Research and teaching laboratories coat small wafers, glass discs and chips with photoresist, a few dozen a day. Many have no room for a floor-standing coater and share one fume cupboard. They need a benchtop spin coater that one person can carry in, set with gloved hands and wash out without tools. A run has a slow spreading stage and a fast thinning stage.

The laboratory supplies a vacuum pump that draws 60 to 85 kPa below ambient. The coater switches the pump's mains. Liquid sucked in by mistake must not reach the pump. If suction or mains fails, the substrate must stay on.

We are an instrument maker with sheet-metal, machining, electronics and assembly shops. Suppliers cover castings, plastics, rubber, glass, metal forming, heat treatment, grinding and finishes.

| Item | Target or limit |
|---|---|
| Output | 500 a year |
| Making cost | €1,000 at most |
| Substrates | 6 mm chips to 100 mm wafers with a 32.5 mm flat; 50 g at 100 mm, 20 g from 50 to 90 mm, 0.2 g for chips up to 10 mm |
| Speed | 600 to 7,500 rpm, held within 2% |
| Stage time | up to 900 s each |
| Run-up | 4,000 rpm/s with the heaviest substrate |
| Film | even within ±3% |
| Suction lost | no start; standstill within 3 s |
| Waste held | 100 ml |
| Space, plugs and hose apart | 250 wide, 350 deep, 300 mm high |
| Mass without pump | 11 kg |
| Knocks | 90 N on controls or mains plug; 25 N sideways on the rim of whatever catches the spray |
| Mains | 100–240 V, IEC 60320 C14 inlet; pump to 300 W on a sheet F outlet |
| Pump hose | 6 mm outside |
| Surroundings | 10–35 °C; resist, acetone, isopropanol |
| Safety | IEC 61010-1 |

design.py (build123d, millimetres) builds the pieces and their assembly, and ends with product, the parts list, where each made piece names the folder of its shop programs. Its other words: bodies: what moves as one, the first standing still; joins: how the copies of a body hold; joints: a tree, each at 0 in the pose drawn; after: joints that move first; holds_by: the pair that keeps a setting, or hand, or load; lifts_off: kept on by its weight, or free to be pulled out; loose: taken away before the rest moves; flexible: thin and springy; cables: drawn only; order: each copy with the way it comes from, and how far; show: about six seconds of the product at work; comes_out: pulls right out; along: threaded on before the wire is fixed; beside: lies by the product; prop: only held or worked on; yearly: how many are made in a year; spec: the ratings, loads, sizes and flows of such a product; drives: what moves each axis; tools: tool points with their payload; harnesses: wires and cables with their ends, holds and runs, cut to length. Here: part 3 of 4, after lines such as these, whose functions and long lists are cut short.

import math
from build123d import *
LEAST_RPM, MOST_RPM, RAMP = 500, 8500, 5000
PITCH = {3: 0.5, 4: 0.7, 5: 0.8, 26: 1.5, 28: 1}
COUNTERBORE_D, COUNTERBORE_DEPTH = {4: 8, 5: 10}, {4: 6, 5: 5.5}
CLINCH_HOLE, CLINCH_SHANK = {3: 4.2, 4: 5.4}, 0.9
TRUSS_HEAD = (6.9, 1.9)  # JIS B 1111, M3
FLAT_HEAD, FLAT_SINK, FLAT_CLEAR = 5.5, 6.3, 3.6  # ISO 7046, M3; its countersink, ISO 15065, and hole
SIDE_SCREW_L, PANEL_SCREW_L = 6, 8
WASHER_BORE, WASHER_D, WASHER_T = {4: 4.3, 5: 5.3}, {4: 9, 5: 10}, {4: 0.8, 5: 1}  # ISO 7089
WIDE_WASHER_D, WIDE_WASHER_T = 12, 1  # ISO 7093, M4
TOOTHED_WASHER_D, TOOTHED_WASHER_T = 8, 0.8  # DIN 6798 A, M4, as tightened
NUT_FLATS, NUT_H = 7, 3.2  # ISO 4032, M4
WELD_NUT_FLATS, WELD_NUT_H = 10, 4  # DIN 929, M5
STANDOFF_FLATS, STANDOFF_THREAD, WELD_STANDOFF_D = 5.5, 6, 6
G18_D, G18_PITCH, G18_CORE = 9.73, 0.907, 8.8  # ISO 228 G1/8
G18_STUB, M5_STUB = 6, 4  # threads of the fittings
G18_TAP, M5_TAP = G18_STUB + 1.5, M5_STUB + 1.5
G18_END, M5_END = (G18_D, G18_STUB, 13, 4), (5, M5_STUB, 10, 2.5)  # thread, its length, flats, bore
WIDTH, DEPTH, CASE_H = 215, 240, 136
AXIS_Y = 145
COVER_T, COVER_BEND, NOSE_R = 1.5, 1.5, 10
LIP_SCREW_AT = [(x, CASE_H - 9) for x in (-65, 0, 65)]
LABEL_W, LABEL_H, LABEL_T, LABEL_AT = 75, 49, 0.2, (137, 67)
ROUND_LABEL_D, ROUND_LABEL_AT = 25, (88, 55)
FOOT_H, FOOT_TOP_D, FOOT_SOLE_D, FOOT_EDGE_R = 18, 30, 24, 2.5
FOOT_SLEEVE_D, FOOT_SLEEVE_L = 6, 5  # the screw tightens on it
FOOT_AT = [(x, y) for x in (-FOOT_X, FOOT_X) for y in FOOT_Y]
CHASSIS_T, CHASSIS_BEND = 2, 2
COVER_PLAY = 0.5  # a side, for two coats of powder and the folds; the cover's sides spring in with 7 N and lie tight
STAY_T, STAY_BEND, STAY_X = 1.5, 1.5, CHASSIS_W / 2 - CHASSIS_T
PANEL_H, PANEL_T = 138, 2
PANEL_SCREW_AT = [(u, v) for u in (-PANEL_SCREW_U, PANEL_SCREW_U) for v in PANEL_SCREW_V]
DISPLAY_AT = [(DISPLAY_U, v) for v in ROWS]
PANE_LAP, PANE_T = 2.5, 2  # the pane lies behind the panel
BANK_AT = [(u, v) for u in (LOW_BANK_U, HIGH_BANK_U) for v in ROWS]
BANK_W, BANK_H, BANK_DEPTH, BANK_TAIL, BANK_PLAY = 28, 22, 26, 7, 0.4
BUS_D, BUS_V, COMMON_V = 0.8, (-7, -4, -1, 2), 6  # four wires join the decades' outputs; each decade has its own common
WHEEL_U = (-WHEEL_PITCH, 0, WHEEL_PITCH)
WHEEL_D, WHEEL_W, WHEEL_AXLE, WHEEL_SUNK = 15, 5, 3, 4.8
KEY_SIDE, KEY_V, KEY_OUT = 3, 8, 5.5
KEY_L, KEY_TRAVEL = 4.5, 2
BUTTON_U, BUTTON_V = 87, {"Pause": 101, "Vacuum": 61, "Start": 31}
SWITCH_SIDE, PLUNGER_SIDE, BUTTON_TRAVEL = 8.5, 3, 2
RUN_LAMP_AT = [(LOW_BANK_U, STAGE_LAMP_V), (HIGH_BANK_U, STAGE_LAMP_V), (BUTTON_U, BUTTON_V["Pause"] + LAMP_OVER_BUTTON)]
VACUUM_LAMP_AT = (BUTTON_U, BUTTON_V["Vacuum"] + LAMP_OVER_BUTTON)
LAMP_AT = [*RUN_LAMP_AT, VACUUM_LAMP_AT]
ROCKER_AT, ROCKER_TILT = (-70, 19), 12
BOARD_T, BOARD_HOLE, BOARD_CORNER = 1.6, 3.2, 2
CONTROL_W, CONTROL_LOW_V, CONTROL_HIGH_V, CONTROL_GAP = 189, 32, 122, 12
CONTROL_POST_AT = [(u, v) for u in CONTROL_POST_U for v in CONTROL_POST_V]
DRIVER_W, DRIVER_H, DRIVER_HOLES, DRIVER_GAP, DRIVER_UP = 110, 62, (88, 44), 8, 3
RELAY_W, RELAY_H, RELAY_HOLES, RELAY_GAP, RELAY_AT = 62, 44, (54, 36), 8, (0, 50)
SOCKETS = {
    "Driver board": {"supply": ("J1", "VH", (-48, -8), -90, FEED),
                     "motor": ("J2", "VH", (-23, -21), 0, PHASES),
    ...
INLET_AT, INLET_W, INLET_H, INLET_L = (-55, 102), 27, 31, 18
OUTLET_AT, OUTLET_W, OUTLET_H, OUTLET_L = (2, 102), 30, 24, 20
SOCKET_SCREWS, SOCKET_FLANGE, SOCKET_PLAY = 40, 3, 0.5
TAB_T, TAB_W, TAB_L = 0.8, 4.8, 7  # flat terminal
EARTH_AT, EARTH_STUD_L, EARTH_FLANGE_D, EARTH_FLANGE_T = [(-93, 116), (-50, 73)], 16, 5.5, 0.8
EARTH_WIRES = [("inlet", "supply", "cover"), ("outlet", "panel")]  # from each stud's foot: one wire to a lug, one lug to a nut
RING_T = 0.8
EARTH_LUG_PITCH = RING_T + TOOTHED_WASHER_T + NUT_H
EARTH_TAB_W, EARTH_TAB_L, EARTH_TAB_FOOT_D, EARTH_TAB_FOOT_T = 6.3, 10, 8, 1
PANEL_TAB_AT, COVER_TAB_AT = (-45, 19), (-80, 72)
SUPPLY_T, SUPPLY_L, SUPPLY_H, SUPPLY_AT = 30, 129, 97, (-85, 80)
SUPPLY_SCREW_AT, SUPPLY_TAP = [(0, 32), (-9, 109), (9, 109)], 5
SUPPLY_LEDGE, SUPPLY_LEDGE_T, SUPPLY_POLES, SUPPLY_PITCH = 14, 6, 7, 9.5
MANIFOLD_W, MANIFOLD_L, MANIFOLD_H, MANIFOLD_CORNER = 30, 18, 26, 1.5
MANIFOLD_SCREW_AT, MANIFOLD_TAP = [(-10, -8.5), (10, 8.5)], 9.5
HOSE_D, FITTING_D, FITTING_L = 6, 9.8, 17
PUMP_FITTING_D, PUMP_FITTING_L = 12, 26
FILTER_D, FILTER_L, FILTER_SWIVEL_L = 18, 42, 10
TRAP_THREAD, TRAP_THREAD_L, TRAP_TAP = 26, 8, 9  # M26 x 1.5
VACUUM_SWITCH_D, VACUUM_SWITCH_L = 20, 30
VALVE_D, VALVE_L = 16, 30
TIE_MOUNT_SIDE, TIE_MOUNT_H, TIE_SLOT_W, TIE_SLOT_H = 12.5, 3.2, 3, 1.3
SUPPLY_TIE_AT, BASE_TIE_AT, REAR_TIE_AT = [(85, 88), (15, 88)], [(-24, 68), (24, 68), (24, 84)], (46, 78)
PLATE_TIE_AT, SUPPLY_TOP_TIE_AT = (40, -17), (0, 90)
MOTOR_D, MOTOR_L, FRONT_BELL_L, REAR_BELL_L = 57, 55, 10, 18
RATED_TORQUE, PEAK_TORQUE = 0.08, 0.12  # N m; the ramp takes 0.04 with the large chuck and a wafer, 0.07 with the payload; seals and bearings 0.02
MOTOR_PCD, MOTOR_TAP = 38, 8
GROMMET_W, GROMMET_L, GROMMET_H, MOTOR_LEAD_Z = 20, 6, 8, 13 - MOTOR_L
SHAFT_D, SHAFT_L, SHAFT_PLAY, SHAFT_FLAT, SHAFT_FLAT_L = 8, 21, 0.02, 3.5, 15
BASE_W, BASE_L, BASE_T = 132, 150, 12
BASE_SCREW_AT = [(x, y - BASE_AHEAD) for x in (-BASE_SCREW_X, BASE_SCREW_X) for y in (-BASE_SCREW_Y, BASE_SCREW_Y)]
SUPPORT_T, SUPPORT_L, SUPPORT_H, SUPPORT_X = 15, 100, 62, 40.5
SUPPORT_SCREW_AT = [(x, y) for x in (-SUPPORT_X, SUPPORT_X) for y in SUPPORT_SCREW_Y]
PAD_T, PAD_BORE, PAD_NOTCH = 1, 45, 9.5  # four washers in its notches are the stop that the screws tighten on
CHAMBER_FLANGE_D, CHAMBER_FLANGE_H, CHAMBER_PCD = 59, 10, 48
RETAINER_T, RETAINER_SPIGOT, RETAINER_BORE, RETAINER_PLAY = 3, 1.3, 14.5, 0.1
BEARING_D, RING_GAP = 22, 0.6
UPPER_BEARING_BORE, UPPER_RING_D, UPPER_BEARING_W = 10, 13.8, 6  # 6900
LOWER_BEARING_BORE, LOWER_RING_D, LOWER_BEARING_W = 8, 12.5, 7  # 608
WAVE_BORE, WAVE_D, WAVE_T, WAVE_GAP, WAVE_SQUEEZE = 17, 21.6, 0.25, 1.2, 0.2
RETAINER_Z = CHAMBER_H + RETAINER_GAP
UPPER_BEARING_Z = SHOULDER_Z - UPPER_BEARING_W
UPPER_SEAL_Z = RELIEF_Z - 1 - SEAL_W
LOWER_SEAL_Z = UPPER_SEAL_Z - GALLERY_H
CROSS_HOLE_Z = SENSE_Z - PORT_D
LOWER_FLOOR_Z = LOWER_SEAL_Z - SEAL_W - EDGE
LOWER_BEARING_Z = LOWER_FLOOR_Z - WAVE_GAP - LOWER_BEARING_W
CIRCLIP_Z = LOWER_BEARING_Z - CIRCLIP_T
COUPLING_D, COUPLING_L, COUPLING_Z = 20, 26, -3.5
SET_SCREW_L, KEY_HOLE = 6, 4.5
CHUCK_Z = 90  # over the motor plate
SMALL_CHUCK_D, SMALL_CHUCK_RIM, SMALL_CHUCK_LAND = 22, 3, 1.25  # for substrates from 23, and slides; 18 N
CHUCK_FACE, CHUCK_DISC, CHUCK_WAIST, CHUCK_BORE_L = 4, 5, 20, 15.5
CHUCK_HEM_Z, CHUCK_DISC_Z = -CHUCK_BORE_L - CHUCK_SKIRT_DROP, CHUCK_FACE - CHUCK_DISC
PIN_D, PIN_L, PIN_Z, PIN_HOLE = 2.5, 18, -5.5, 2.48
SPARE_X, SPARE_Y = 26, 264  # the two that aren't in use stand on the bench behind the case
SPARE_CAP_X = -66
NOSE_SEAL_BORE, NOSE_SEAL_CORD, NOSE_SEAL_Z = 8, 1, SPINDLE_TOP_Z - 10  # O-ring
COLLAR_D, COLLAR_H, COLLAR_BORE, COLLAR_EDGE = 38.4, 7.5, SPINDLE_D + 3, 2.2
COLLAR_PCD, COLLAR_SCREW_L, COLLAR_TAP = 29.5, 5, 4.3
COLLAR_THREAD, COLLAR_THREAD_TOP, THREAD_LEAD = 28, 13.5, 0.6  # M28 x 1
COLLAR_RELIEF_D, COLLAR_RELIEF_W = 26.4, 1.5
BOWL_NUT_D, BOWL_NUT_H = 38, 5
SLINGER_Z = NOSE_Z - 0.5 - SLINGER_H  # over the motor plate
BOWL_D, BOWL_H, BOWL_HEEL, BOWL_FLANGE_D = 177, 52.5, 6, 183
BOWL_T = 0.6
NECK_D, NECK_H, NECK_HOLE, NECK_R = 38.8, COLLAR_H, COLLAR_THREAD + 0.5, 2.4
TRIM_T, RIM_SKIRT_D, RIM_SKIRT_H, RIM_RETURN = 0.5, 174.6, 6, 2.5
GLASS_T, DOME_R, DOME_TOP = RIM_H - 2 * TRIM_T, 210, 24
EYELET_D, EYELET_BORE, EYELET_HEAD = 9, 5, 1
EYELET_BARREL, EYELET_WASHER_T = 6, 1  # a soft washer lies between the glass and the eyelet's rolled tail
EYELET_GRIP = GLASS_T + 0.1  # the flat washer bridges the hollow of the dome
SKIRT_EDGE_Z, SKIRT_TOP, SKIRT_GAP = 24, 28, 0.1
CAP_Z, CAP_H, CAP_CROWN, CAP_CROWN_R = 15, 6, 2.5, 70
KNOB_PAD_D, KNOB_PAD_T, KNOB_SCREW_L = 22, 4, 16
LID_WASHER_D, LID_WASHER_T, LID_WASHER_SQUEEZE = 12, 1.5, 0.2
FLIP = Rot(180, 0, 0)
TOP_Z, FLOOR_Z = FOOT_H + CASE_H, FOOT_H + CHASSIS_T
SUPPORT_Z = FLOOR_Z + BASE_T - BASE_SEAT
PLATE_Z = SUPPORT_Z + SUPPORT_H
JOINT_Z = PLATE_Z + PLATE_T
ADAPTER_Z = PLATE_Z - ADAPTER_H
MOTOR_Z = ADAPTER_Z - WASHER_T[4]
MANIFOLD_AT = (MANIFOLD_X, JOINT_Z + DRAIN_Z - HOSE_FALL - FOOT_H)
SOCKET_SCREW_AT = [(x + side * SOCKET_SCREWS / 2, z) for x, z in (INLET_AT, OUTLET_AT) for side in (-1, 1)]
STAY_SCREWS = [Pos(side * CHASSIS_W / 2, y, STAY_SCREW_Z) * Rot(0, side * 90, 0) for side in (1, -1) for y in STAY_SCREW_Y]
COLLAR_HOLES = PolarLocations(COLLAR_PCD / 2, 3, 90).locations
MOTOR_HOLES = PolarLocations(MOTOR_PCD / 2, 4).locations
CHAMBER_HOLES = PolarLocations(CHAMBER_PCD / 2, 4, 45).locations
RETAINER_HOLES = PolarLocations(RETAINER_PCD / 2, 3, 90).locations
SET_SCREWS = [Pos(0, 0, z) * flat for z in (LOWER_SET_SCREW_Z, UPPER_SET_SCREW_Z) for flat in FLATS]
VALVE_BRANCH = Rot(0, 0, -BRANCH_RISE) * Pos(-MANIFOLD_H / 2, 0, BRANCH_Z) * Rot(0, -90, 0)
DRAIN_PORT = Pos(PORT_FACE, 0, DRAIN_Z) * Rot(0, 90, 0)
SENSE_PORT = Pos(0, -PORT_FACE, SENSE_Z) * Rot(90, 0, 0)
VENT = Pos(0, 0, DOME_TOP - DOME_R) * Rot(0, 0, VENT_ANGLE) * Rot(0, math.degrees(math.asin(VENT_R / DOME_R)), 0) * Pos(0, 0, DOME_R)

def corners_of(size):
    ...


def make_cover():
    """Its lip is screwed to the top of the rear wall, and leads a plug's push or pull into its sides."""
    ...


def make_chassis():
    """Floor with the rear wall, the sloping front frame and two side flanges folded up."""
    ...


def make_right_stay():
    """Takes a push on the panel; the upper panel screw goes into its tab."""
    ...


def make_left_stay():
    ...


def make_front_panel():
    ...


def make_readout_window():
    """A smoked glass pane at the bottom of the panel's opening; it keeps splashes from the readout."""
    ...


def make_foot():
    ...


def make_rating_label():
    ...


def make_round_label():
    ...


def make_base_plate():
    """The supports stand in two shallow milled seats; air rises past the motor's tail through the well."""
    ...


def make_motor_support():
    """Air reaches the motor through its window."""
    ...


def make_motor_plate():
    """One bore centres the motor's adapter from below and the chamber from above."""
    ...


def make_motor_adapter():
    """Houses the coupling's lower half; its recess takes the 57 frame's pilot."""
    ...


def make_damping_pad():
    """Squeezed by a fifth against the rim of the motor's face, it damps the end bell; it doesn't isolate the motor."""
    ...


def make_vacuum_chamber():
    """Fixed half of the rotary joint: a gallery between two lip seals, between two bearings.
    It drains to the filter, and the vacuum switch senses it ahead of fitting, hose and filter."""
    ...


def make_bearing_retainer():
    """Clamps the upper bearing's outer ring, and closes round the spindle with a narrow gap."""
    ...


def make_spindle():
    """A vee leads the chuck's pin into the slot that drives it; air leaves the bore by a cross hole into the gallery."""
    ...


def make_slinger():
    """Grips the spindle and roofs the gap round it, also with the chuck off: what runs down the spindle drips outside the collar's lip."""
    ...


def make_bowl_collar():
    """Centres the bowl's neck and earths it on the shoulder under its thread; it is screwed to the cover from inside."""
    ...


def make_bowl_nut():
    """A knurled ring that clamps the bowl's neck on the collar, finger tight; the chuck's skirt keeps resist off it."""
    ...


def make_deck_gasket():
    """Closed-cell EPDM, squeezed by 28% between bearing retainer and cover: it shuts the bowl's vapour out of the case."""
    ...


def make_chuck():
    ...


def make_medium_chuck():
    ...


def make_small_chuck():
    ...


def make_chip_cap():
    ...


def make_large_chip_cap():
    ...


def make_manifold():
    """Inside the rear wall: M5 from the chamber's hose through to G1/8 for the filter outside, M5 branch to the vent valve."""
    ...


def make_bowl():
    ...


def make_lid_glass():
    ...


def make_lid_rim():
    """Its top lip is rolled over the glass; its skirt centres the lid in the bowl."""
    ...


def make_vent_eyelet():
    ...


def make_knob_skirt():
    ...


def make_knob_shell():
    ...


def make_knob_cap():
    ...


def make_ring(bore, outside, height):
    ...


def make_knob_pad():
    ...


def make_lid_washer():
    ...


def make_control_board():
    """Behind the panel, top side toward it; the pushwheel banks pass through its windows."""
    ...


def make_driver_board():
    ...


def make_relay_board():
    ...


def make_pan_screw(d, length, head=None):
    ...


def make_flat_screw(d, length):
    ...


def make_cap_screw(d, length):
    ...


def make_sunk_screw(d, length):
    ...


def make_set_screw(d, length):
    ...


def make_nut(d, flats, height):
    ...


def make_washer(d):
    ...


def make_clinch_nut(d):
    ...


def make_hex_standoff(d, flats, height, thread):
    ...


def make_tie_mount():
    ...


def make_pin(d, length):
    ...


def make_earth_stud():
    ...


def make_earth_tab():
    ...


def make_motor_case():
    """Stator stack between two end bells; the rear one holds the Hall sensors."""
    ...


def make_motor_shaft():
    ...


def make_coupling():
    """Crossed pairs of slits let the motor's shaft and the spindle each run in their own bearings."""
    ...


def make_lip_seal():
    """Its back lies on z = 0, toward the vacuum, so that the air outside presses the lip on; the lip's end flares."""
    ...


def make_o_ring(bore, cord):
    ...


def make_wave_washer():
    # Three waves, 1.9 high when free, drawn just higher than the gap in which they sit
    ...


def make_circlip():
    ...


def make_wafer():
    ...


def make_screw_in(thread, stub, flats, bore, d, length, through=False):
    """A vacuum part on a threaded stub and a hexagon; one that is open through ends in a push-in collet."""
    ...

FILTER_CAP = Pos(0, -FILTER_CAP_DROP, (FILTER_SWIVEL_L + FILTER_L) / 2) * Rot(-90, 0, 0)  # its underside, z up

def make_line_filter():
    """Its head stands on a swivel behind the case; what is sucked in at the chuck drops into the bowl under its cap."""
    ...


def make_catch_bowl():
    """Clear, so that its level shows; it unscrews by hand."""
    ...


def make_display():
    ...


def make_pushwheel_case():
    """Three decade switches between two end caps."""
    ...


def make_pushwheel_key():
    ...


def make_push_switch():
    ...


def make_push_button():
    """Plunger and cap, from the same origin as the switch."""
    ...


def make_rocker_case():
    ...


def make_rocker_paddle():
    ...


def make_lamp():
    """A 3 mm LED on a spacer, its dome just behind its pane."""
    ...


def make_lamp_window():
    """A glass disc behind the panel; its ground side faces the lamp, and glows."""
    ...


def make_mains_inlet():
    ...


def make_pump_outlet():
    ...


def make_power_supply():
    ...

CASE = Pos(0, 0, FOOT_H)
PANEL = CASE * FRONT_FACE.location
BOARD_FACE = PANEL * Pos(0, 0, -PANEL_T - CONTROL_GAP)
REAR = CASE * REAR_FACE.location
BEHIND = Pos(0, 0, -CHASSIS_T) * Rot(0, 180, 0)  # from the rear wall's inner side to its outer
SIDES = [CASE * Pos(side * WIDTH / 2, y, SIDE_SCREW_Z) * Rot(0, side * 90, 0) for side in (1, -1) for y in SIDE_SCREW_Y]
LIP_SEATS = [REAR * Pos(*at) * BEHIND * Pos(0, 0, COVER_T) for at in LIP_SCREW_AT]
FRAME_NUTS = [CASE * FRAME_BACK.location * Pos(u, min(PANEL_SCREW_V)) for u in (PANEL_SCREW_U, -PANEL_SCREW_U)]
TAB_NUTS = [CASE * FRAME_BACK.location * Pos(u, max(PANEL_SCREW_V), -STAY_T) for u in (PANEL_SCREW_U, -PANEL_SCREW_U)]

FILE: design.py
FOOT_SEATS = [Pos(*at, FOOT_H - FOOT_SLEEVE_L) for at in FOOT_AT]
AXIS = Pos(0, AXIS_Y, 0)
JOINT = AXIS * Pos(0, 0, JOINT_Z)
CHUCK = JOINT * Pos(0, 0, CHUCK_Z)
MEDIUM_CHUCK, SMALL_CHUCK = Pos(-SPARE_X, SPARE_Y, -CHUCK_HEM_Z), Pos(SPARE_X, SPARE_Y, -CHUCK_HEM_Z)
PIN = Pos(0, PIN_L / 2, PIN_Z) * Rot(90, 0, 0)
DECK = AXIS * Pos(0, 0, TOP_Z)
BOWL_NUT = DECK * Pos(0, 0, NECK_H + BOWL_T)
LID = DECK * Pos(0, 0, BOWL_H)
KNOB = LID * Pos(0, 0, SKIRT_TOP)
LID_UNDER = LID * Pos(0, 0, DOME_TOP - GLASS_T - LID_WASHER_T + LID_WASHER_SQUEEZE)
DRIVER_SEAT = AXIS * Pos(SUPPORT_X + SUPPORT_T / 2, 0, SUPPORT_Z + SUPPORT_H / 2) * Plane.YZ.location
RELAY_SEAT = REAR * Pos(*RELAY_AT)
MANIFOLD_SEAT = REAR * Pos(*MANIFOLD_AT)
SUPPLY_SEAT = Pos(*SUPPLY_AT, FLOOR_Z)
CHAMBER_PORT, SWITCH_PORT = JOINT * DRAIN_PORT, JOINT * SENSE_PORT
HOSE_PORT, FILTER_PORT = MANIFOLD_SEAT * Pos(0, 0, MANIFOLD_L), MANIFOLD_SEAT * Rot(0, 180, 0)
TRAP, PUMP_PORT = FILTER_PORT * FILTER_CAP, FILTER_PORT * Pos(0, 0, FILTER_L)
VALVE_PORT = MANIFOLD_SEAT * VALVE_BRANCH
INLET, OUTLET = REAR * Pos(*INLET_AT) * BEHIND, REAR * Pos(*OUTLET_AT) * BEHIND
MOTOR_LEAD = AXIS * Pos(0, -(MOTOR_D + GROMMET_L) / 2, MOTOR_Z + MOTOR_LEAD_Z) * Rot(90, 0, 0)
EARTH_STUDS = [REAR * Pos(*at) for at in EARTH_AT]
EARTH_LUGS = {wire: (f"Earth stud-{n + 1}", EARTH_STUDS[n] * Pos(0, 0, EARTH_FLANGE_T + k * EARTH_LUG_PITCH))
              for n, wires in enumerate(EARTH_WIRES) for k, wire in enumerate(wires)}
EARTH_TABS = [PANEL * Pos(*PANEL_TAB_AT, -PANEL_T) * FLIP, Pos(*COVER_TAB_AT, TOP_Z - COVER_T) * FLIP]
ROCKER = PANEL * Pos(*ROCKER_AT)
BANKS = [PANEL * Pos(*at) for at in BANK_AT]
WHEELS = [bank * Pos(u, 0, -WHEEL_SUNK) for bank in BANKS for u in WHEEL_U]
KEYS = [bank * Pos(u, v, KEY_OUT - KEY_L) for bank in BANKS for u in WHEEL_U for v in (KEY_V, -KEY_V)]
BUTTONS = {name: BOARD_FACE * Pos(BUTTON_U, v) for name, v in BUTTON_V.items()}
TIE_MOUNTS = [  # the bundle runs along each mount's y
    *[("Power supply-1", SUPPLY_SEAT * Pos(SUPPLY_T / 2, *at) * Rot(0, 90, 0)) for at in SUPPLY_TIE_AT],
    *[("Base plate-1", Pos(*at, FLOOR_Z + BASE_T) * Rot(0, 0, -90)) for at in BASE_TIE_AT],
    ("Chassis-1", REAR * Pos(*REAR_TIE_AT) * Rot(0, 0, 90)),
    ("Motor plate-1", JOINT * Pos(*PLATE_TIE_AT)),
    ("Power supply-1", SUPPLY_SEAT * Pos(*SUPPLY_TOP_TIE_AT, SUPPLY_H)),
]


if __name__ == "__main__":
    clinch_3, clinch_4 = make_clinch_nut(3), make_clinch_nut(4)
    pan_3x6, pan_3x8, pan_4x10, pan_4x12 = make_pan_screw(3, 6), make_pan_screw(3, 8), make_pan_screw(4, 10), make_pan_screw(4, 12)
    cap_4x16, cap_4x20, cap_5x12, cap_5x16 = make_cap_screw(4, 16), make_cap_screw(4, 20), make_cap_screw(5, 12), make_cap_screw(5, 16)
    truss_screw, panel_screw, stay_screw = make_pan_screw(3, SIDE_SCREW_L, TRUSS_HEAD), make_flat_screw(3, PANEL_SCREW_L), make_flat_screw(3, SIDE_SCREW_L)
    foot_sleeve, wide_washer = make_ring(WASHER_BORE[4], FOOT_SLEEVE_D, FOOT_SLEEVE_L), make_ring(WASHER_BORE[4], WIDE_WASHER_D, WIDE_WASHER_T)
    sunk_3x8, collar_screw, set_screw = make_sunk_screw(3, 8), make_pan_screw(3, COLLAR_SCREW_L), make_set_screw(4, SET_SCREW_L)
    washer_4, toothed_washer, nut_4, earth_tab = make_washer(4), make_ring(WASHER_BORE[4], TOOTHED_WASHER_D, TOOTHED_WASHER_T), make_nut(4, NUT_FLATS, NUT_H), make_earth_tab()
    weld_standoff, clinch_standoff = make_ring(3, WELD_STANDOFF_D, CONTROL_GAP), make_ring(3, CLINCH_HOLE[3], RELAY_GAP + CHASSIS_T)
    hex_standoff = make_hex_standoff(3, STANDOFF_FLATS, DRIVER_GAP, STANDOFF_THREAD)
    foot, support, lip_seal = make_foot(), make_motor_support(), make_lip_seal()
    window, display, lamp, tie_mount = make_readout_window(), make_display(), make_lamp(), make_tie_mount()
    lamp_window = make_lamp_window()
    bank_case, key, wheel = make_pushwheel_case(), make_pushwheel_key(), make_ring(WHEEL_AXLE, WHEEL_D, WHEEL_W)
    switch, button, drive_pin = make_push_switch(), make_push_button(), make_pin(PIN_D, PIN_L)
    earth_stud, hose_fitting = make_earth_stud(), make_screw_in(*M5_END, FITTING_D, FITTING_L, through=True)

    assembly = Compound(children=[
        CASE * make_chassis(),  # Chassis-1
        CASE * make_cover(),  # Cover-1
        *[place * truss_screw for place in SIDES + LIP_SEATS],  # Cover screw
        *[REAR * Pos(*at) * clinch_3 for at in LIP_SCREW_AT],  # Lip nut
        *[side * Pos(0, 0, -COVER_T - COVER_PLAY - CHASSIS_T) * FLIP * clinch_3 for side in SIDES],  # Flange nut
        CASE * Pos(WIDTH / 2, *LABEL_AT) * Plane.YZ.location * make_rating_label(),  # Rating label-1
        Pos(*ROUND_LABEL_AT, TOP_Z) * make_round_label(),  # Round label-1
        *[Pos(*at) * foot for at in FOOT_AT],  # Foot
        *[Pos(*at, FLOOR_Z) * clinch_4 for at in FOOT_AT],  # Foot nut
        *[seat * foot_sleeve for seat in FOOT_SEATS],  # Foot sleeve
        *[seat * FLIP * wide_washer for seat in FOOT_SEATS],  # Foot washer
        *[seat * FLIP * Pos(0, 0, WIDE_WASHER_T) * pan_4x12 for seat in FOOT_SEATS],  # Foot screw
        CASE * make_right_stay(),  # Right stay-1
        CASE * make_left_stay(),  # Left stay-1
        *[CASE * place * stay_screw for place in STAY_SCREWS],  # Stay screw
        *[CASE * place * Pos(0, 0, -CHASSIS_T - STAY_T) * FLIP * clinch_3 for place in STAY_SCREWS],  # Stay nut
        *[place * FLIP * clinch_3 for place in TAB_NUTS],  # Tab nut

        PANEL * make_front_panel(),  # Front panel-1
        *[PANEL * Pos(*at) * panel_screw for at in PANEL_SCREW_AT],  # Panel screw
        *[PANEL * Pos(*at, -PANEL_T - PANE_T) * window for at in DISPLAY_AT],  # Readout window
        *[PANEL * Pos(*at, -PANEL_T - PANE_T) * lamp_window for at in LAMP_AT],  # Lamp window
        *[place * FLIP * clinch_3 for place in FRAME_NUTS],  # Frame nut
        *[BOARD_FACE * Pos(*at) * weld_standoff for at in CONTROL_POST_AT],  # Panel standoff
        BOARD_FACE * Pos(0, 0, -BOARD_T) * make_control_board(),  # Control board-1
        *[BOARD_FACE * Pos(*at, -BOARD_T) * FLIP * pan_3x6 for at in CONTROL_POST_AT],  # Control board screw
        *[BOARD_FACE * Pos(*at) * display for at in DISPLAY_AT],  # Display
        *[BOARD_FACE * Pos(*at) * lamp for at in RUN_LAMP_AT],  # Run lamp
        BOARD_FACE * Pos(*VACUUM_LAMP_AT) * lamp,  # Vacuum lamp-1
        BUTTONS["Pause"] * switch,  # Pause button case-1
        BUTTONS["Pause"] * button,  # Pause button-1
        BUTTONS["Vacuum"] * switch,  # Vacuum button case-1
        BUTTONS["Vacuum"] * button,  # Vacuum button-1
        BUTTONS["Start"] * switch,  # Start button case-1
        BUTTONS["Start"] * button,  # Start button-1
        *[place * bank_case for place in BANKS],  # Pushwheel case
        *[place * key for place in KEYS],  # Pushwheel key
        *[place * Rot(0, 90, 0) * Pos(0, 0, -WHEEL_W / 2) * wheel for place in WHEELS],  # Number wheel
        ROCKER * make_rocker_case(),  # Power switch case-1
        ROCKER * Rot(0, ROCKER_TILT, 0) * make_rocker_paddle(),  # Power rocker-1

        AXIS * Pos(0, 0, FLOOR_Z) * make_base_plate(),  # Base plate-1
        *[AXIS * Pos(*at, FOOT_H) * FLIP * cap_5x12 for at in BASE_SCREW_AT],  # Base screw
        *[AXIS * Pos(x, 0, SUPPORT_Z) * support for x in (-SUPPORT_X, SUPPORT_X)],  # Motor support
        *[AXIS * Pos(*at, FLOOR_Z + COUNTERBORE_DEPTH[5]) * FLIP * cap_5x16 for at in SUPPORT_SCREW_AT],  # Support screw
        AXIS * Pos(0, 0, PLATE_Z) * make_motor_plate(),  # Motor plate-1
        *[JOINT * Pos(*at) * cap_5x16 for at in SUPPORT_SCREW_AT],  # Plate screw
        AXIS * Pos(0, 0, ADAPTER_Z) * make_motor_adapter(),  # Motor adapter-1
        AXIS * Pos(0, 0, ADAPTER_Z - PAD_T) * make_damping_pad(),  # Damping pad-1
        *[AXIS * Pos(0, 0, MOTOR_Z) * place * washer_4 for place in MOTOR_HOLES],  # Motor washer
        AXIS * Pos(0, 0, MOTOR_Z) * make_motor_case(),  # Motor case-1
        AXIS * Pos(0, 0, MOTOR_Z) * make_motor_shaft(),  # Motor shaft-1
        *[JOINT * place * Pos(0, 0, -COUNTERBORE_DEPTH[4]) * cap_4x20 for place in MOTOR_HOLES],  # Motor screw
        JOINT * make_vacuum_chamber(),  # Vacuum chamber-1
        *[JOINT * place * Pos(0, 0, CHAMBER_FLANGE_H) * cap_4x16 for place in CHAMBER_HOLES],  # Chamber screw
        JOINT * Pos(0, 0, RETAINER_Z) * make_bearing_retainer(),  # Bearing retainer-1
        *[JOINT * place * Pos(0, 0, RETAINER_Z + RETAINER_T) * sunk_3x8 for place in RETAINER_HOLES],  # Retainer screw
        JOINT * make_spindle(),  # Spindle-1
        JOINT * Pos(0, 0, SLINGER_Z) * make_slinger(),  # Slinger-1
        JOINT * make_coupling(),  # Coupling-1
        *[JOINT * place * Pos(0, 0, SHAFT_FLAT + SET_SCREW_L) * set_screw for place in SET_SCREWS],  # Set screw
        JOINT * Pos(0, 0, LOWER_BEARING_Z) * make_ring(LOWER_BEARING_BORE, LOWER_RING_D, LOWER_BEARING_W),  # Lower bearing inner-1
        JOINT * Pos(0, 0, LOWER_BEARING_Z) * make_ring(LOWER_RING_D + RING_GAP, BEARING_D, LOWER_BEARING_W),  # Lower bearing outer-1
        JOINT * Pos(0, 0, UPPER_BEARING_Z) * make_ring(UPPER_BEARING_BORE, UPPER_RING_D, UPPER_BEARING_W),  # Upper bearing inner-1
        JOINT * Pos(0, 0, UPPER_BEARING_Z) * make_ring(UPPER_RING_D + RING_GAP, BEARING_D, UPPER_BEARING_W),  # Upper bearing outer-1
        JOINT * Pos(0, 0, LOWER_FLOOR_Z - WAVE_GAP / 2) * make_wave_washer(),  # Wave washer-1
        JOINT * Pos(0, 0, CIRCLIP_Z) * make_circlip(),  # Circlip-1
        *[JOINT * Pos(0, 0, z) * turn * lip_seal for z, turn in zip((LOWER_SEAL_Z, UPPER_SEAL_Z), (FLIP, Rot()))],  # Spindle seal
        JOINT * Pos(0, 0, RETAINER_Z + RETAINER_T) * make_deck_gasket(),  # Deck gasket-1
        JOINT * Pos(0, 0, NOSE_SEAL_Z) * make_o_ring(NOSE_SEAL_BORE, NOSE_SEAL_CORD),  # Chuck seal-1
        CHUCK * make_chuck(),  # Chuck-1
        MEDIUM_CHUCK * make_medium_chuck(),  # Medium chuck-1
        SMALL_CHUCK * make_small_chuck(),  # Small chuck-1
        SMALL_CHUCK * Pos(0, 0, CHUCK_FACE) * make_chip_cap(),  # Chip cap-1
        Pos(SPARE_CAP_X, SPARE_Y, SMALL_CHUCK_RIM) * make_large_chip_cap(),  # Large chip cap-1
        *[place * PIN * drive_pin for place in (CHUCK, MEDIUM_CHUCK, SMALL_CHUCK)],  # Drive pin
        CHUCK * Pos(0, 0, CHUCK_FACE) * make_wafer(),  # Wafer-1

        CHAMBER_PORT * hose_fitting,  # Chamber fitting-1
        HOSE_PORT * hose_fitting,  # Manifold fitting-1
        MANIFOLD_SEAT * make_manifold(),  # Manifold-1
        *[MANIFOLD_SEAT * Pos(*at) * BEHIND * pan_4x10 for at in MANIFOLD_SCREW_AT],  # Manifold screw
        FILTER_PORT * make_line_filter(),  # Line filter-1
        TRAP * make_catch_bowl(),  # Catch bowl-1
        PUMP_PORT * make_screw_in(*G18_END, PUMP_FITTING_D, PUMP_FITTING_L, through=True),  # Pump fitting-1
        VALVE_PORT * make_screw_in(*M5_END, VALVE_D, VALVE_L),  # Vent valve-1
        SWITCH_PORT * make_screw_in(*M5_END, VACUUM_SWITCH_D, VACUUM_SWITCH_L),  # Vacuum switch-1

        SUPPLY_SEAT * make_power_supply(),  # Power supply-1
        *[SUPPLY_SEAT * Pos(*at, -CHASSIS_T) * FLIP * pan_3x6 for at in SUPPLY_SCREW_AT],  # Supply screw
        INLET * make_mains_inlet(),  # Mains inlet-1
        OUTLET * make_pump_outlet(),  # Pump outlet-1
        *[REAR * Pos(*at) * clinch_3 for at in SOCKET_SCREW_AT],  # Rear nut
        *[REAR * Pos(*at) * BEHIND * Pos(0, 0, SOCKET_FLANGE) * pan_3x8 for at in SOCKET_SCREW_AT],  # Rear screw
        *[place * earth_stud for place in EARTH_STUDS],  # Earth stud
        *[lug * Pos(0, 0, RING_T) * toothed_washer for _, lug in EARTH_LUGS.values()],  # Earth washer

        *[lug * Pos(0, 0, RING_T + TOOTHED_WASHER_T) * nut_4 for _, lug in EARTH_LUGS.values()],  # Earth nut
        *[place * earth_tab for place in EARTH_TABS],  # Earth tab
        *[DRIVER_SEAT * Pos(*at) * hex_standoff for at in corners_of(DRIVER_HOLES)],  # Driver standoff
        DRIVER_SEAT * Pos(0, 0, DRIVER_GAP) * make_driver_board(),  # Driver board-1
        *[DRIVER_SEAT * Pos(*at, DRIVER_GAP + BOARD_T) * pan_3x6 for at in corners_of(DRIVER_HOLES)],  # Driver board screw
        *[RELAY_SEAT * Pos(*at, -CHASSIS_T) * clinch_standoff for at in corners_of(RELAY_HOLES)],  # Relay standoff
        RELAY_SEAT * Pos(0, 0, RELAY_GAP) * make_relay_board(),  # Relay board-1
        *[RELAY_SEAT * Pos(*at, RELAY_GAP + BOARD_T) * pan_3x6 for at in corners_of(RELAY_HOLES)],  # Relay board screw
        *[place * tie_mount for _, place in TIE_MOUNTS],  # Tie mount

        DECK * make_bowl_collar(),  # Bowl collar-1
        *[DECK * place * Pos(0, 0, -COVER_T) * FLIP * collar_screw for place in COLLAR_HOLES],  # Collar screw
        DECK * make_bowl(),  # Bowl-1
        BOWL_NUT * make_bowl_nut(),  # Bowl nut-1
        LID * make_lid_glass(),  # Lid glass-1
        LID * make_lid_rim(),  # Lid rim-1
        LID * VENT * make_vent_eyelet(),  # Vent eyelet-1
        LID * VENT * Pos(0, 0, -EYELET_GRIP) * FLIP * make_ring(EYELET_BARREL, EYELET_D, EYELET_WASHER_T),  # Eyelet washer-1
        KNOB * make_knob_skirt(),  # Knob skirt-1
        KNOB * make_knob_shell(),  # Knob shell-1
        KNOB * Pos(0, 0, CAP_Z) * make_knob_cap(),  # Knob cap-1
        KNOB * Pos(0, 0, BOWL_T) * make_nut(5, WELD_NUT_FLATS, WELD_NUT_H),  # Knob nut-1
        KNOB * Pos(0, 0, -TRIM_T - KNOB_PAD_T) * make_knob_pad(),  # Knob pad-1
        LID_UNDER * make_lid_washer(),  # Lid washer-1
        LID_UNDER * FLIP * make_washer(5),  # Knob washer-1
        LID_UNDER * FLIP * Pos(0, 0, WASHER_T[5]) * make_pan_screw(5, KNOB_SCREW_L),  # Knob screw-1
    ])


# ---------------------------------------------------------------- product
def point(place, x=0, y=0, z=0):
    return [round(v, 3) for v in (place * Pos(x, y, z)).position]


def way(place, x=0, y=0, z=1):
    return [round(v, 5) for v in (place * Pos(x, y, z)).position - place.position]


def copies(piece, count, first=1):
    return [f"{piece}-{k}" for k in range(first, first + count)]


def made(name, material, finish, **more):
    return {name: {"folder": name.lower().replace(" ", "_"), "material": material, "finish": finish, **more}}


def thread(male, d, start, end):
    return {"male": male, "d": d, "pitch": PITCH.get(d, G18_PITCH), "from": list(start), "to": list(end)}


def stub(d, length):
    return [thread(True, d, (0, 0, 0), (0, 0, -length))]


def put(names, side, travel=30):
    return {"put": [names] if isinstance(names, str) else names, "from": side, "travel": travel}


def on_board(board, name):
    return {"board": f"{board} board-1", "ref": SOCKETS[f"{board} board"][name][0]}


def on_tabs(copy, place, depth, poles):
    return {"on": copy, "by": "spade 4.8", "at": point(place, z=-depth - TAB_L), "out": way(place, z=-1),
            "pins": {name: point(place, *at, -depth - TAB_L) for name, at in poles.items()}}


def on_supply(poles):
    pins = {name: point(SUPPLY_SEAT, 0, 1, SUPPLY_H / 2 + k * SUPPLY_PITCH) for name, k in poles.items()}
    return {"on": "Power supply-1", "by": "ferrule", "at": [sum(c) / len(pins) for c in zip(*pins.values())], "out": FRONT, "pins": pins}


def on_stud(wire, out, **more):
    stud, lug = EARTH_LUGS[wire]
    return {"on": stud, "by": "ring M4", "at": point(lug), "out": out, "row": FRONT, **more}


def on_earth_tab(k):
    return {"on": f"Earth tab-{k}", "by": "spade 6.3", "at": point(EARTH_TABS[k - 1], z=EARTH_TAB_L), "out": way(EARTH_TABS[k - 1])}


def on_lead(copy, place, length):
    return {"on": copy, "by": "lead", "at": point(place, z=length), "out": way(place), "row": way(place, 1, 0, 0), "pitch": 2}


def on_bank(n):
    pins = [(0, v) for v in BUS_V] + [(u, COMMON_V) for u in WHEEL_U]
    bank, tail = BANKS[n - 1], -BANK_DEPTH - BANK_TAIL
    return {"on": f"Pushwheel case-{n}", "by": "solder", "at": point(bank, z=tail), "out": way(bank, z=-1),
            "pins": {str(k): point(bank, *at, tail) for k, at in enumerate(pins, 1)}}


def tie(k, bundle):
    place = TIE_MOUNTS[k - 1][1]
    return {"tie": f"Tie mount-{k}", "at": point(place, z=TIE_MOUNT_H + bundle / 2 + 0.2), "along": way(place, 0, 1, 0)}


ABOVE, BELOW, LEFT, RIGHT, FRONT, BACK = [0, 0, 1], [0, 0, -1], [-1, 0, 0], [1, 0, 0], [0, -1, 0], [0, 1, 0]
OUTWARD, INWARD = way(PANEL), way(PANEL, z=-1)
MOTOR = "brushless DC motor, 57 frame, 24 V 75 W 9000 rpm, with Hall sensors"
POT_LID = "pot lid 18 cm of tempered glass 4 thick, with stainless rim, vent and knob"
LID_PARTS = ["Lid glass-1", "Lid rim-1", "Vent eyelet-1", "Eyelet washer-1", "Knob skirt-1", "Knob shell-1", "Knob cap-1",
             "Knob nut-1", "Knob pad-1", "Lid washer-1", "Knob washer-1", "Knob screw-1"]
LINE_FILTER = "vacuum line filter 10 um with clear 20 ml catch bowl, brass swivel G1/8 to G1/8 female, with EPDM sealing rings"
PUSHWHEEL = "pushwheel switch, 3 decades of 8 x 24, BCD with diodes, 50 V 0.1 A, snap-in"
ROCKER_SWITCH = "rocker switch 21 x 15, 250 V 6 A, snap-in, in polyamide"
PUSH_SWITCH = {"Pause": ("latching", "black", "#1b1b1d"), "Vacuum": ("latching", "grey", "#b4b4b0"), "Start": ("momentary", "red", "#d81f26")}
UNSCREWED = 6 * 360  # bowl nut and catch bowl are off their threads
CHUCKS = ["Chuck-1", "Medium chuck-1", "Small chuck-1"]
STAYS = [("Right stay-1", LEFT), ("Left stay-1", RIGHT)]  # each with its inner side
KEY_BANK = [(k + 1, k // (2 * len(WHEEL_U)) + 1) for k in range(len(KEYS))]
WHEEL_BANK = [(k + 1, k // len(WHEEL_U) + 1) for k in range(len(WHEELS))]

product = {
    "name": "Benchtop spin coater",
    "yearly": 500,
    "pieces": {
        **made("Chassis", "steel DC01", "#141416 paint"),
        **made("Cover", "steel DC01", "#1d4ba6 paint"),
        **made("Right stay", "steel DC01", "zinc steel"),
        **made("Left stay", "steel DC01", "zinc steel"),
        **made("Front panel", "steel DC01", "#141416 paint"),
        **made("Readout window", "glass", "#1b1818 clear"),
        **made("Foot", "rubber NR", "black rubber"),
        **made("Rating label", "PET", "#d5d7da plastic"),
        **made("Round label", "PET", "#c3c2e6 plastic"),
        **made("Base plate", "mild steel S235", "zinc steel"),
        **made("Motor support", "mild steel S235", "zinc steel"),
        **made("Motor plate", "mild steel S235", "zinc steel"),
        **made("Motor adapter", "mild steel S235", "zinc steel"),
        **made("Damping pad", "rubber NBR", "black rubber"),
        **made("Vacuum chamber", "aluminium 6061-T6", "anodised aluminium"),
        **made("Bearing retainer", "aluminium 6061-T6", "anodised aluminium"),
        **made("Spindle", "stainless steel 420", "stainless steel"),
        **made("Deck gasket", "foam", "black rubber"),
        **made("Bowl collar", "stainless steel 303", "stainless steel",
               threads=[thread(True, COLLAR_THREAD, (0, 0, COLLAR_THREAD_TOP), (0, 0, COLLAR_H + COLLAR_RELIEF_W))]),
        **made("Bowl nut", "aluminium 6061-T6", "anodised aluminium", threads=[thread(False, COLLAR_THREAD, (0, 0, 0), (0, 0, BOWL_NUT_H))]),
        **made("Slinger", "PTFE", "white plastic"),
        **made("Chuck", "aluminium 6061-T6", "anodised aluminium"),
        **made("Medium chuck", "aluminium 6061-T6", "anodised aluminium"),
        **made("Small chuck", "aluminium 6061-T6", "anodised aluminium"),
        **made("Chip cap", "acetal (POM)", "white plastic"),
        **made("Large chip cap", "acetal (POM)", "white plastic"),
        **made("Manifold", "aluminium 6061-T6", "anodised aluminium"),
        **made("Bowl", "stainless steel 304", "polished stainless steel"),
        **made("Control board", "FR4", "green plastic"),
        **made("Driver board", "FR4", "green plastic"),
        **made("Relay board", "FR4", "green plastic"),
        "Motor case": {"bought": MOTOR, "material": "steel", "finish": "black paint", "grams": 600,
                       "threads": [thread(False, 4, point(place), point(place, z=-MOTOR_TAP)) for place in MOTOR_HOLES]},
        "Motor shaft": {"bought": MOTOR, "material": "steel", "finish": "steel", "grams": 30},
        # Clearance C3, as the inner rings are pressed on and the lip seals warm them; shields and balls are left out
        **{f"{name} bearing {ring}": {"bought": f"ball bearing {size}-2Z/C3, greased for life, to 120 C", "material": "bearing steel 100Cr6", "finish": "steel"}
           for name, size in (("Lower", 608), ("Upper", 6900)) for ring in ("inner", "outer")},
        "Wave washer": {"bought": "wave spring washer 17 x 21.6 x 0.25 for a 22 mm bearing, 30 N", "material": "spring steel", "finish": "blackened steel", "flexible": True},
        "Circlip": {"bought": "circlip DIN 471 8 x 0.8", "material": "stainless spring steel 301", "finish": "stainless steel", "flexible": True},
        "Coupling": {"bought": "slit coupling 20 x 26, bores 8 H8, 0.5 N m, 19000 rpm", "material": "aluminium 7075-T6", "finish": "aluminium", "grams": 16,
                     "threads": [thread(False, 4, point(place, z=SHAFT_FLAT), point(place, z=COUPLING_D / 2)) for place in SET_SCREWS]},
        "Spindle seal": {"bought": "rotary shaft seal 9 x 16 x 4, sprung PTFE lip in a stainless case, for 1 bar at 5 m/s dry", "material": "PTFE",
                         "finish": "dark grey plastic", "grams": 2, "flexible": True},
        "Chuck seal": {"bought": "ORING 8x1", "material": "rubber FFKM"},
        "Drive pin": {"bought": "ISO2338 2.5x18", "material": "stainless steel 304"},
        "Wafer": {"bought": "silicon wafer 100 x 0.525", "material": "silicon", "finish": "#5d6470 plastic", "grams": 9.6, "prop": True},
        **{name: {"bought": "push-in fitting M5 for 6 mm hose, with EPDM sealing rings", "material": "brass", "finish": "nickel", "grams": 6, "threads": stub(5, M5_STUB)}
           for name in ("Chamber fitting", "Manifold fitting")},
        "Pump fitting": {"bought": "push-in check valve G1/8 for 6 mm hose, opens to the hose at 3 kPa, with EPDM sealing rings", "material": "brass", "finish": "nickel", "grams": 17, "threads": stub(G18_D, G18_STUB)},
        "Line filter": {"bought": LINE_FILTER, "material": "PP", "finish": "white plastic", "grams": 25,
                        "threads": [*stub(G18_D, G18_STUB), thread(False, G18_D, (0, 0, FILTER_L), (0, 0, FILTER_L - G18_TAP)),
                                    thread(False, TRAP_THREAD, point(FILTER_CAP), point(FILTER_CAP, z=TRAP_TAP))]},
        "Catch bowl": {"bought": LINE_FILTER, "material": "PP", "finish": "clear", "grams": 14,
                       "threads": [thread(True, TRAP_THREAD, (0, 0, 0), (0, 0, TRAP_THREAD_L))]},
        "Vent valve": {"bought": "solenoid vent valve 2/2, normally shut, M5 with sealing ring, 24 V 2 W", "material": "stainless steel", "finish": "stainless steel", "grams": 32, "threads": stub(5, M5_STUB)},
        "Vacuum switch": {"bought": "vacuum switch, closes at -40 kPa, EPDM diaphragm, M5 with sealing ring, 24 V 0.1 A", "material": "PBT-GF30", "finish": "black plastic", "grams": 20, "threads": stub(5, M5_STUB)},
        "Power supply": {"bought": "enclosed switching power supply, 100-240 V to 24 V 4.5 A 108 W", "material": "aluminium", "finish": "aluminium", "grams": 340,
                         "threads": [thread(False, 3, (*at, 0), (*at, SUPPLY_TAP)) for at in SUPPLY_SCREW_AT]},
        "Mains inlet": {"bought": "mains inlet IEC 60320 C14 250 V 10 A with fuse 5 x 20 T5 A", "material": "PA6-GF30 V0", "finish": "black plastic", "grams": 16},
        "Pump outlet": {"bought": "mains outlet IEC 60320 sheet F 250 V 10 A", "material": "PA6-GF30 V0", "finish": "black plastic", "grams": 13},
        "Power switch case": {"bought": ROCKER_SWITCH, "material": "PA6", "finish": "black plastic", "grams": 3},
        "Power rocker": {"bought": ROCKER_SWITCH, "material": "PA6", "finish": "#9c1420 plastic", "grams": 1},
        "Pushwheel case": {"bought": PUSHWHEEL, "material": "acetal (POM)", "finish": "#1c1c1d plastic", "grams": 16},
        "Pushwheel key": {"bought": PUSHWHEEL, "material": "acetal (POM)", "finish": "#111112 plastic", "grams": 0.1},
        "Number wheel": {"bought": PUSHWHEEL, "material": "acetal (POM)", "finish": "#111112 plastic", "grams": 1},
        **{f"{name} button{part}": {"bought": f"{action} push switch 8.5 x 8.5, 30 V 0.1 A, in acetal, with {colour} cap", "material": "acetal (POM)", "finish": f"{finish} plastic", "grams": 0.6}
           for name, (action, colour, tint) in PUSH_SWITCH.items() for part, finish in ((" case", "black"), ("", tint))},
        "Display": {"bought": "LED display, 3 digits of 14.2 mm, red, common cathode, 2 V 10 mA", "material": "PC", "finish": "#1b1818 plastic", "grams": 6},
        "Run lamp": {"bought": "3 mm LED, water-clear, green, 2 V 10 mA, on a 4 mm spacer", "material": "PC", "finish": "#8d8a84 plastic", "grams": 0.3},
        "Vacuum lamp": {"bought": "3 mm LED, red, 2 V 10 mA, on a 4 mm spacer", "material": "PC", "finish": "#7a1c1c plastic", "grams": 0.3},
        "Lamp window": {"bought": "glass disc 8 x 2, one side ground", "material": "glass", "finish": "clear", "grams": 0.3},
        "Cover screw": {"bought": "truss head screw JIS B 1111 M3x6", "material": "stainless steel 304", "finish": "stainless steel", "threads": stub(3, SIDE_SCREW_L)},
        **{name: {"bought": f"countersunk screw ISO 7046 M3x{length}", "material": "stainless steel 304", "finish": "stainless steel",
                  "threads": [thread(True, 3, (0, 0, (3 - FLAT_SINK) / 2), (0, 0, -length))]}
           for name, length in (("Panel screw", PANEL_SCREW_L), ("Stay screw", SIDE_SCREW_L))},
        "Panel standoff": {"bought": "weld standoff ISO 13918 IT M3 6 x 12", "material": "mild steel S235", "finish": "steel",
                           "threads": [thread(False, 3, (0, 0, 0), (0, 0, CONTROL_GAP))]},
        "Driver standoff": {"bought": "hexagon standoff M3 x 8, male and female", "material": "brass", "finish": "brass",
                            "threads": stub(3, STANDOFF_THREAD) + [thread(False, 3, (0, 0, DRIVER_GAP), (0, 0, DRIVER_GAP - STANDOFF_THREAD))]},
        "Tie mount": {"bought": "self-adhesive cable tie mount 12.5 x 12.5", "material": "PA6", "finish": "white plastic"},
        "Relay standoff": {"bought": "STANDOFF M3x10"},
        "Lid glass": {"bought": POT_LID, "material": "glass", "finish": "clear", "grams": 277},
        **{name: {"bought": POT_LID, "material": "stainless steel 304", "finish": "polished stainless steel"}
           for name in ("Lid rim", "Vent eyelet", "Knob skirt", "Knob shell", "Knob cap", "Knob washer")},
        **{name: {"bought": POT_LID, "material": "silicone", "finish": "white rubber"} for name in ("Knob pad", "Lid washer")},
        "Eyelet washer": {"bought": POT_LID, "material": "PTFE", "finish": "white plastic"},
        "Knob nut": {"bought": POT_LID, "material": "stainless steel 304", "finish": "stainless steel", "threads": [thread(False, 5, (0, 0, 0), (0, 0, WELD_NUT_H))]},
        "Knob screw": {"bought": POT_LID, "material": "stainless steel 304", "finish": "stainless steel", "threads": stub(5, KNOB_SCREW_L)},
        "Collar screw": {"bought": "ISO7045 M3x5", "material": "stainless steel 304", "finish": "stainless steel"},
        "Retainer screw": {"bought": "ISO10642 M3x8", "material": "stainless steel 304", "finish": "stainless steel"},
        **{name: {"bought": "CLINCH M3"} for name in ("Flange nut", "Frame nut", "Stay nut", "Tab nut", "Rear nut", "Lip nut")},
        **{name: {"bought": "ISO7045 M3x6"} for name in ("Control board screw", "Driver board screw", "Relay board screw", "Supply screw")},
        "Rear screw": {"bought": "ISO7045 M3x8", "finish": "stainless steel"},
        "Motor screw": {"bought": "ISO4762 M4x20"},
        "Chamber screw": {"bought": "ISO4762 M4x16"},
        **{name: {"bought": "ISO4762 M5x16"} for name in ("Support screw", "Plate screw")},
        "Motor washer": {"bought": "ISO7089 M4"},
        "Foot washer": {"bought": "wide washer ISO 7093 M4", "material": "steel", "finish": "zinc steel"},
        "Foot sleeve": {"bought": "spacer sleeve 6 x 4.3 x 5", "material": "steel", "finish": "zinc steel"},
        "Earth washer": {"bought": "toothed lock washer DIN 6798 A M4", "material": "spring steel", "finish": "zinc steel"},
        "Base screw": {"bought": "ISO4762 M5x12"},
        "Set screw": {"bought": "ISO4026 M4x6"},
        "Manifold screw": {"bought": "ISO7045 M4x10"},
        "Foot screw": {"bought": "ISO7045 M4x12"},
        "Foot nut": {"bought": "CLINCH M4"},
        "Earth stud": {"bought": "weld stud ISO 13918 PT M4 x 16", "material": "mild steel S235", "finish": "steel",
                       "threads": [thread(True, 4, (0, 0, EARTH_FLANGE_T), (0, 0, EARTH_FLANGE_T + EARTH_STUD_L))]},
        "Earth tab": {"bought": "weld-on earth tab 6.3 x 0.8", "material": "mild steel S235", "finish": "steel"},
        "Earth nut": {"bought": "ISO4032 M4"},
    },
    "bodies": {
        "frame": ["Chassis-1"],
        "spindle": ["Spindle-1", "Motor shaft-1", "Coupling-1", *copies("Set screw", 4), "Lower bearing inner-1", "Upper bearing inner-1",
                    "Circlip-1", "Chuck seal-1", "Slinger-1"],
        "chuck": ["Chuck-1", "Drive pin-1"],
        "wafer": ["Wafer-1"],
        "bowl": ["Bowl-1"],
        "bowl nut": ["Bowl nut-1"],
        "catch bowl": ["Catch bowl-1"],
        "lid": LID_PARTS,
        "rocker": ["Power rocker-1"],
        **{f"{name.lower()} button": [f"{name} button-1"] for name in BUTTONS},
        **{f"key {k}": [f"Pushwheel key-{k}"] for k, _ in KEY_BANK},
        **{f"wheel {k}": [f"Number wheel-{k}"] for k, _ in WHEEL_BANK},
    },
    "beside": ["Medium chuck-1", "Drive pin-2", "Small chuck-1", "Drive pin-3", "Chip cap-1", "Large chip cap-1"],  # the pins are pressed into their chucks
    "joins": [
        # Nuts and standoffs in sheet are self-clinching: the sheet flows into their groove and knurl
        *[[name, "Chassis-1", "press"] for piece in ("Flange nut", "Rear nut", "Foot nut", "Relay standoff") for name in copies(piece, 4)],
        *[[name, "Chassis-1", "press"] for name in (*copies("Frame nut", 2), *copies("Lip nut", 3))],
        *[[name, stay, "press"] for k, (stay, _) in enumerate(STAYS, 1) for name in (*copies("Stay nut", 2, 2 * k - 1), f"Tab nut-{k}")],
        ["Rating label-1", "Cover-1", "glue"],
        ["Round label-1", "Cover-1", "glue"],
        *[[name, "Front panel-1", "glue"] for name in (*copies("Readout window", 2), *copies("Lamp window", 4))],  # epoxy, for splashes of acetone
        *[[name, "Front panel-1", "weld"] for name in copies("Panel standoff", 6)],  # capacitor-discharge stud welds, as are the earth studs and tabs
        *[[name, "Chassis-1", "weld"] for name in copies("Earth stud", 2)],
        ["Earth tab-1", "Front panel-1", "weld"],
        ["Earth tab-2", "Cover-1", "weld"],
        *[[f"Tie mount-{k + 1}", under, "glue"] for k, (under, _) in enumerate(TIE_MOUNTS)],  # self-adhesive
        *[[name, "Front panel-1", "snap"] for name in (*copies("Pushwheel case", 4), "Power switch case-1")],
        *[[name, "Control board-1", "solder"] for name in (*copies("Display", 2), *copies("Run lamp", 3), "Vacuum lamp-1", *(f"{b} button case-1" for b in BUTTONS))],
        ["Lower bearing inner-1", "Spindle-1", "press"],
        ["Upper bearing inner-1", "Spindle-1", "press"],
        *[[name, "Vacuum chamber-1", "press"] for name in copies("Spindle seal", 2)],
        ["Circlip-1", "Spindle-1", "snap"],
        ["Slinger-1", "Spindle-1", "press"],  # by hand, down to its shoulder; it is pulled off before the cover is lifted
        ["Deck gasket-1", "Bearing retainer-1", "glue"],  # self-adhesive
        *[[f"Drive pin-{k}", chuck, "press"] for k, chuck in enumerate(CHUCKS, 1)],
        ["Chip cap-1", "Small chuck-1", "rests"],
        # Thread-locking compound, which a key or driver undoes
        *[[name, "Coupling-1", "glue"] for name in copies("Set screw", 4)],
        *[[name, "Motor case-1", "glue"] for name in copies("Motor screw", 4)],
        *[[name, "Vacuum chamber-1", "glue"] for name in copies("Retainer screw", 3)],
    ],
    "joints": [
        {"name": "spin", "type": "hinge", "on": "frame", "moves": "spindle", "at": point(JOINT, z=CROSS_HOLE_Z), "axis": ABOVE},
        # The lid lies on the bowl; O-ring and suction also keep the chuck on, and suction the wafer
        {"name": "lid", "type": "slide", "on": "frame", "moves": "lid", "at": point(LID), "axis": ABOVE, "range": [0, 150], "loose": True},
        {"name": "chuck", "type": "slide", "on": "spindle", "moves": "chuck", "at": point(CHUCK), "axis": ABOVE, "range": [0, 100], "comes_out": True, "lifts_off": True, "after": {"lid": 150}},
        {"name": "wafer", "type": "slide", "on": "chuck", "moves": "wafer", "at": point(CHUCK, z=CHUCK_FACE), "axis": ABOVE, "range": [0, 60], "loose": True, "after": {"lid": 150}},
        {"name": "bowl nut", "type": "screw", "on": "frame", "moves": "bowl nut", "at": point(BOWL_NUT), "axis": ABOVE, "pitch": PITCH[COLLAR_THREAD],
         "range": [0, UNSCREWED], "comes_out": True, "holds_by": ["Bowl nut-1", "Bowl-1"], "after": {"lid": 150, "chuck": 100}},
        {"name": "bowl", "type": "slide", "on": "frame", "moves": "bowl", "at": point(DECK), "axis": ABOVE, "range": [0, 45], "comes_out": True, "lifts_off": True,
         "after": {"lid": 150, "chuck": 100, "bowl nut": UNSCREWED}},
        {"name": "catch bowl", "type": "screw", "on": "frame", "moves": "catch bowl", "at": point(TRAP), "axis": BELOW, "pitch": PITCH[TRAP_THREAD],
         "range": [0, UNSCREWED], "comes_out": True, "holds_by": ["Line filter-1", "Catch bowl-1"]},
        # The switches' own springs, latches and ratchets hold the rest: start button and keys spring back, and a key steps its wheel
        {"name": "power", "type": "hinge", "on": "frame", "moves": "rocker", "at": point(ROCKER), "axis": way(ROCKER, 0, -1, 0), "range": [0, 2 * ROCKER_TILT],
         "holds_by": ["Power switch case-1", "Power rocker-1"]},
        *[{"name": name.lower(), "type": "slide", "on": "frame", "moves": f"{name.lower()} button", "at": point(place, z=SWITCH_SIDE), "axis": INWARD, "range": [0, BUTTON_TRAVEL],
           "holds_by": [f"{name} button case-1", f"{name} button-1"]} for name, place in BUTTONS.items()],
        *[{"name": f"key {k}", "type": "slide", "on": "frame", "moves": f"key {k}", "at": point(KEYS[k - 1]), "axis": INWARD, "range": [0, KEY_TRAVEL],
           "holds_by": [f"Pushwheel case-{bank}", f"Pushwheel key-{k}"]} for k, bank in KEY_BANK],
        *[{"name": f"digit {k}", "type": "hinge", "on": "frame", "moves": f"wheel {k}", "at": point(WHEELS[k - 1]), "axis": RIGHT,
           "holds_by": [f"Pushwheel case-{bank}", f"Number wheel-{k}"]} for k, bank in WHEEL_BANK],
    ],
    # The motor brakes electrically, and has no holding brake
    "drives": [{"joint": "spin", "by": ["Motor case-1", "Motor shaft-1"], "rated": RATED_TORQUE, "peak": PEAK_TORQUE, "speed": MOST_RPM * 6, "brake": False}],
    "tools": [{"on": "Chuck-1", "at": point(CHUCK, z=CHUCK_FACE), "payload_kg": 0.06}],  # a glass disc of 100 x 3, which takes about 2 s to full speed
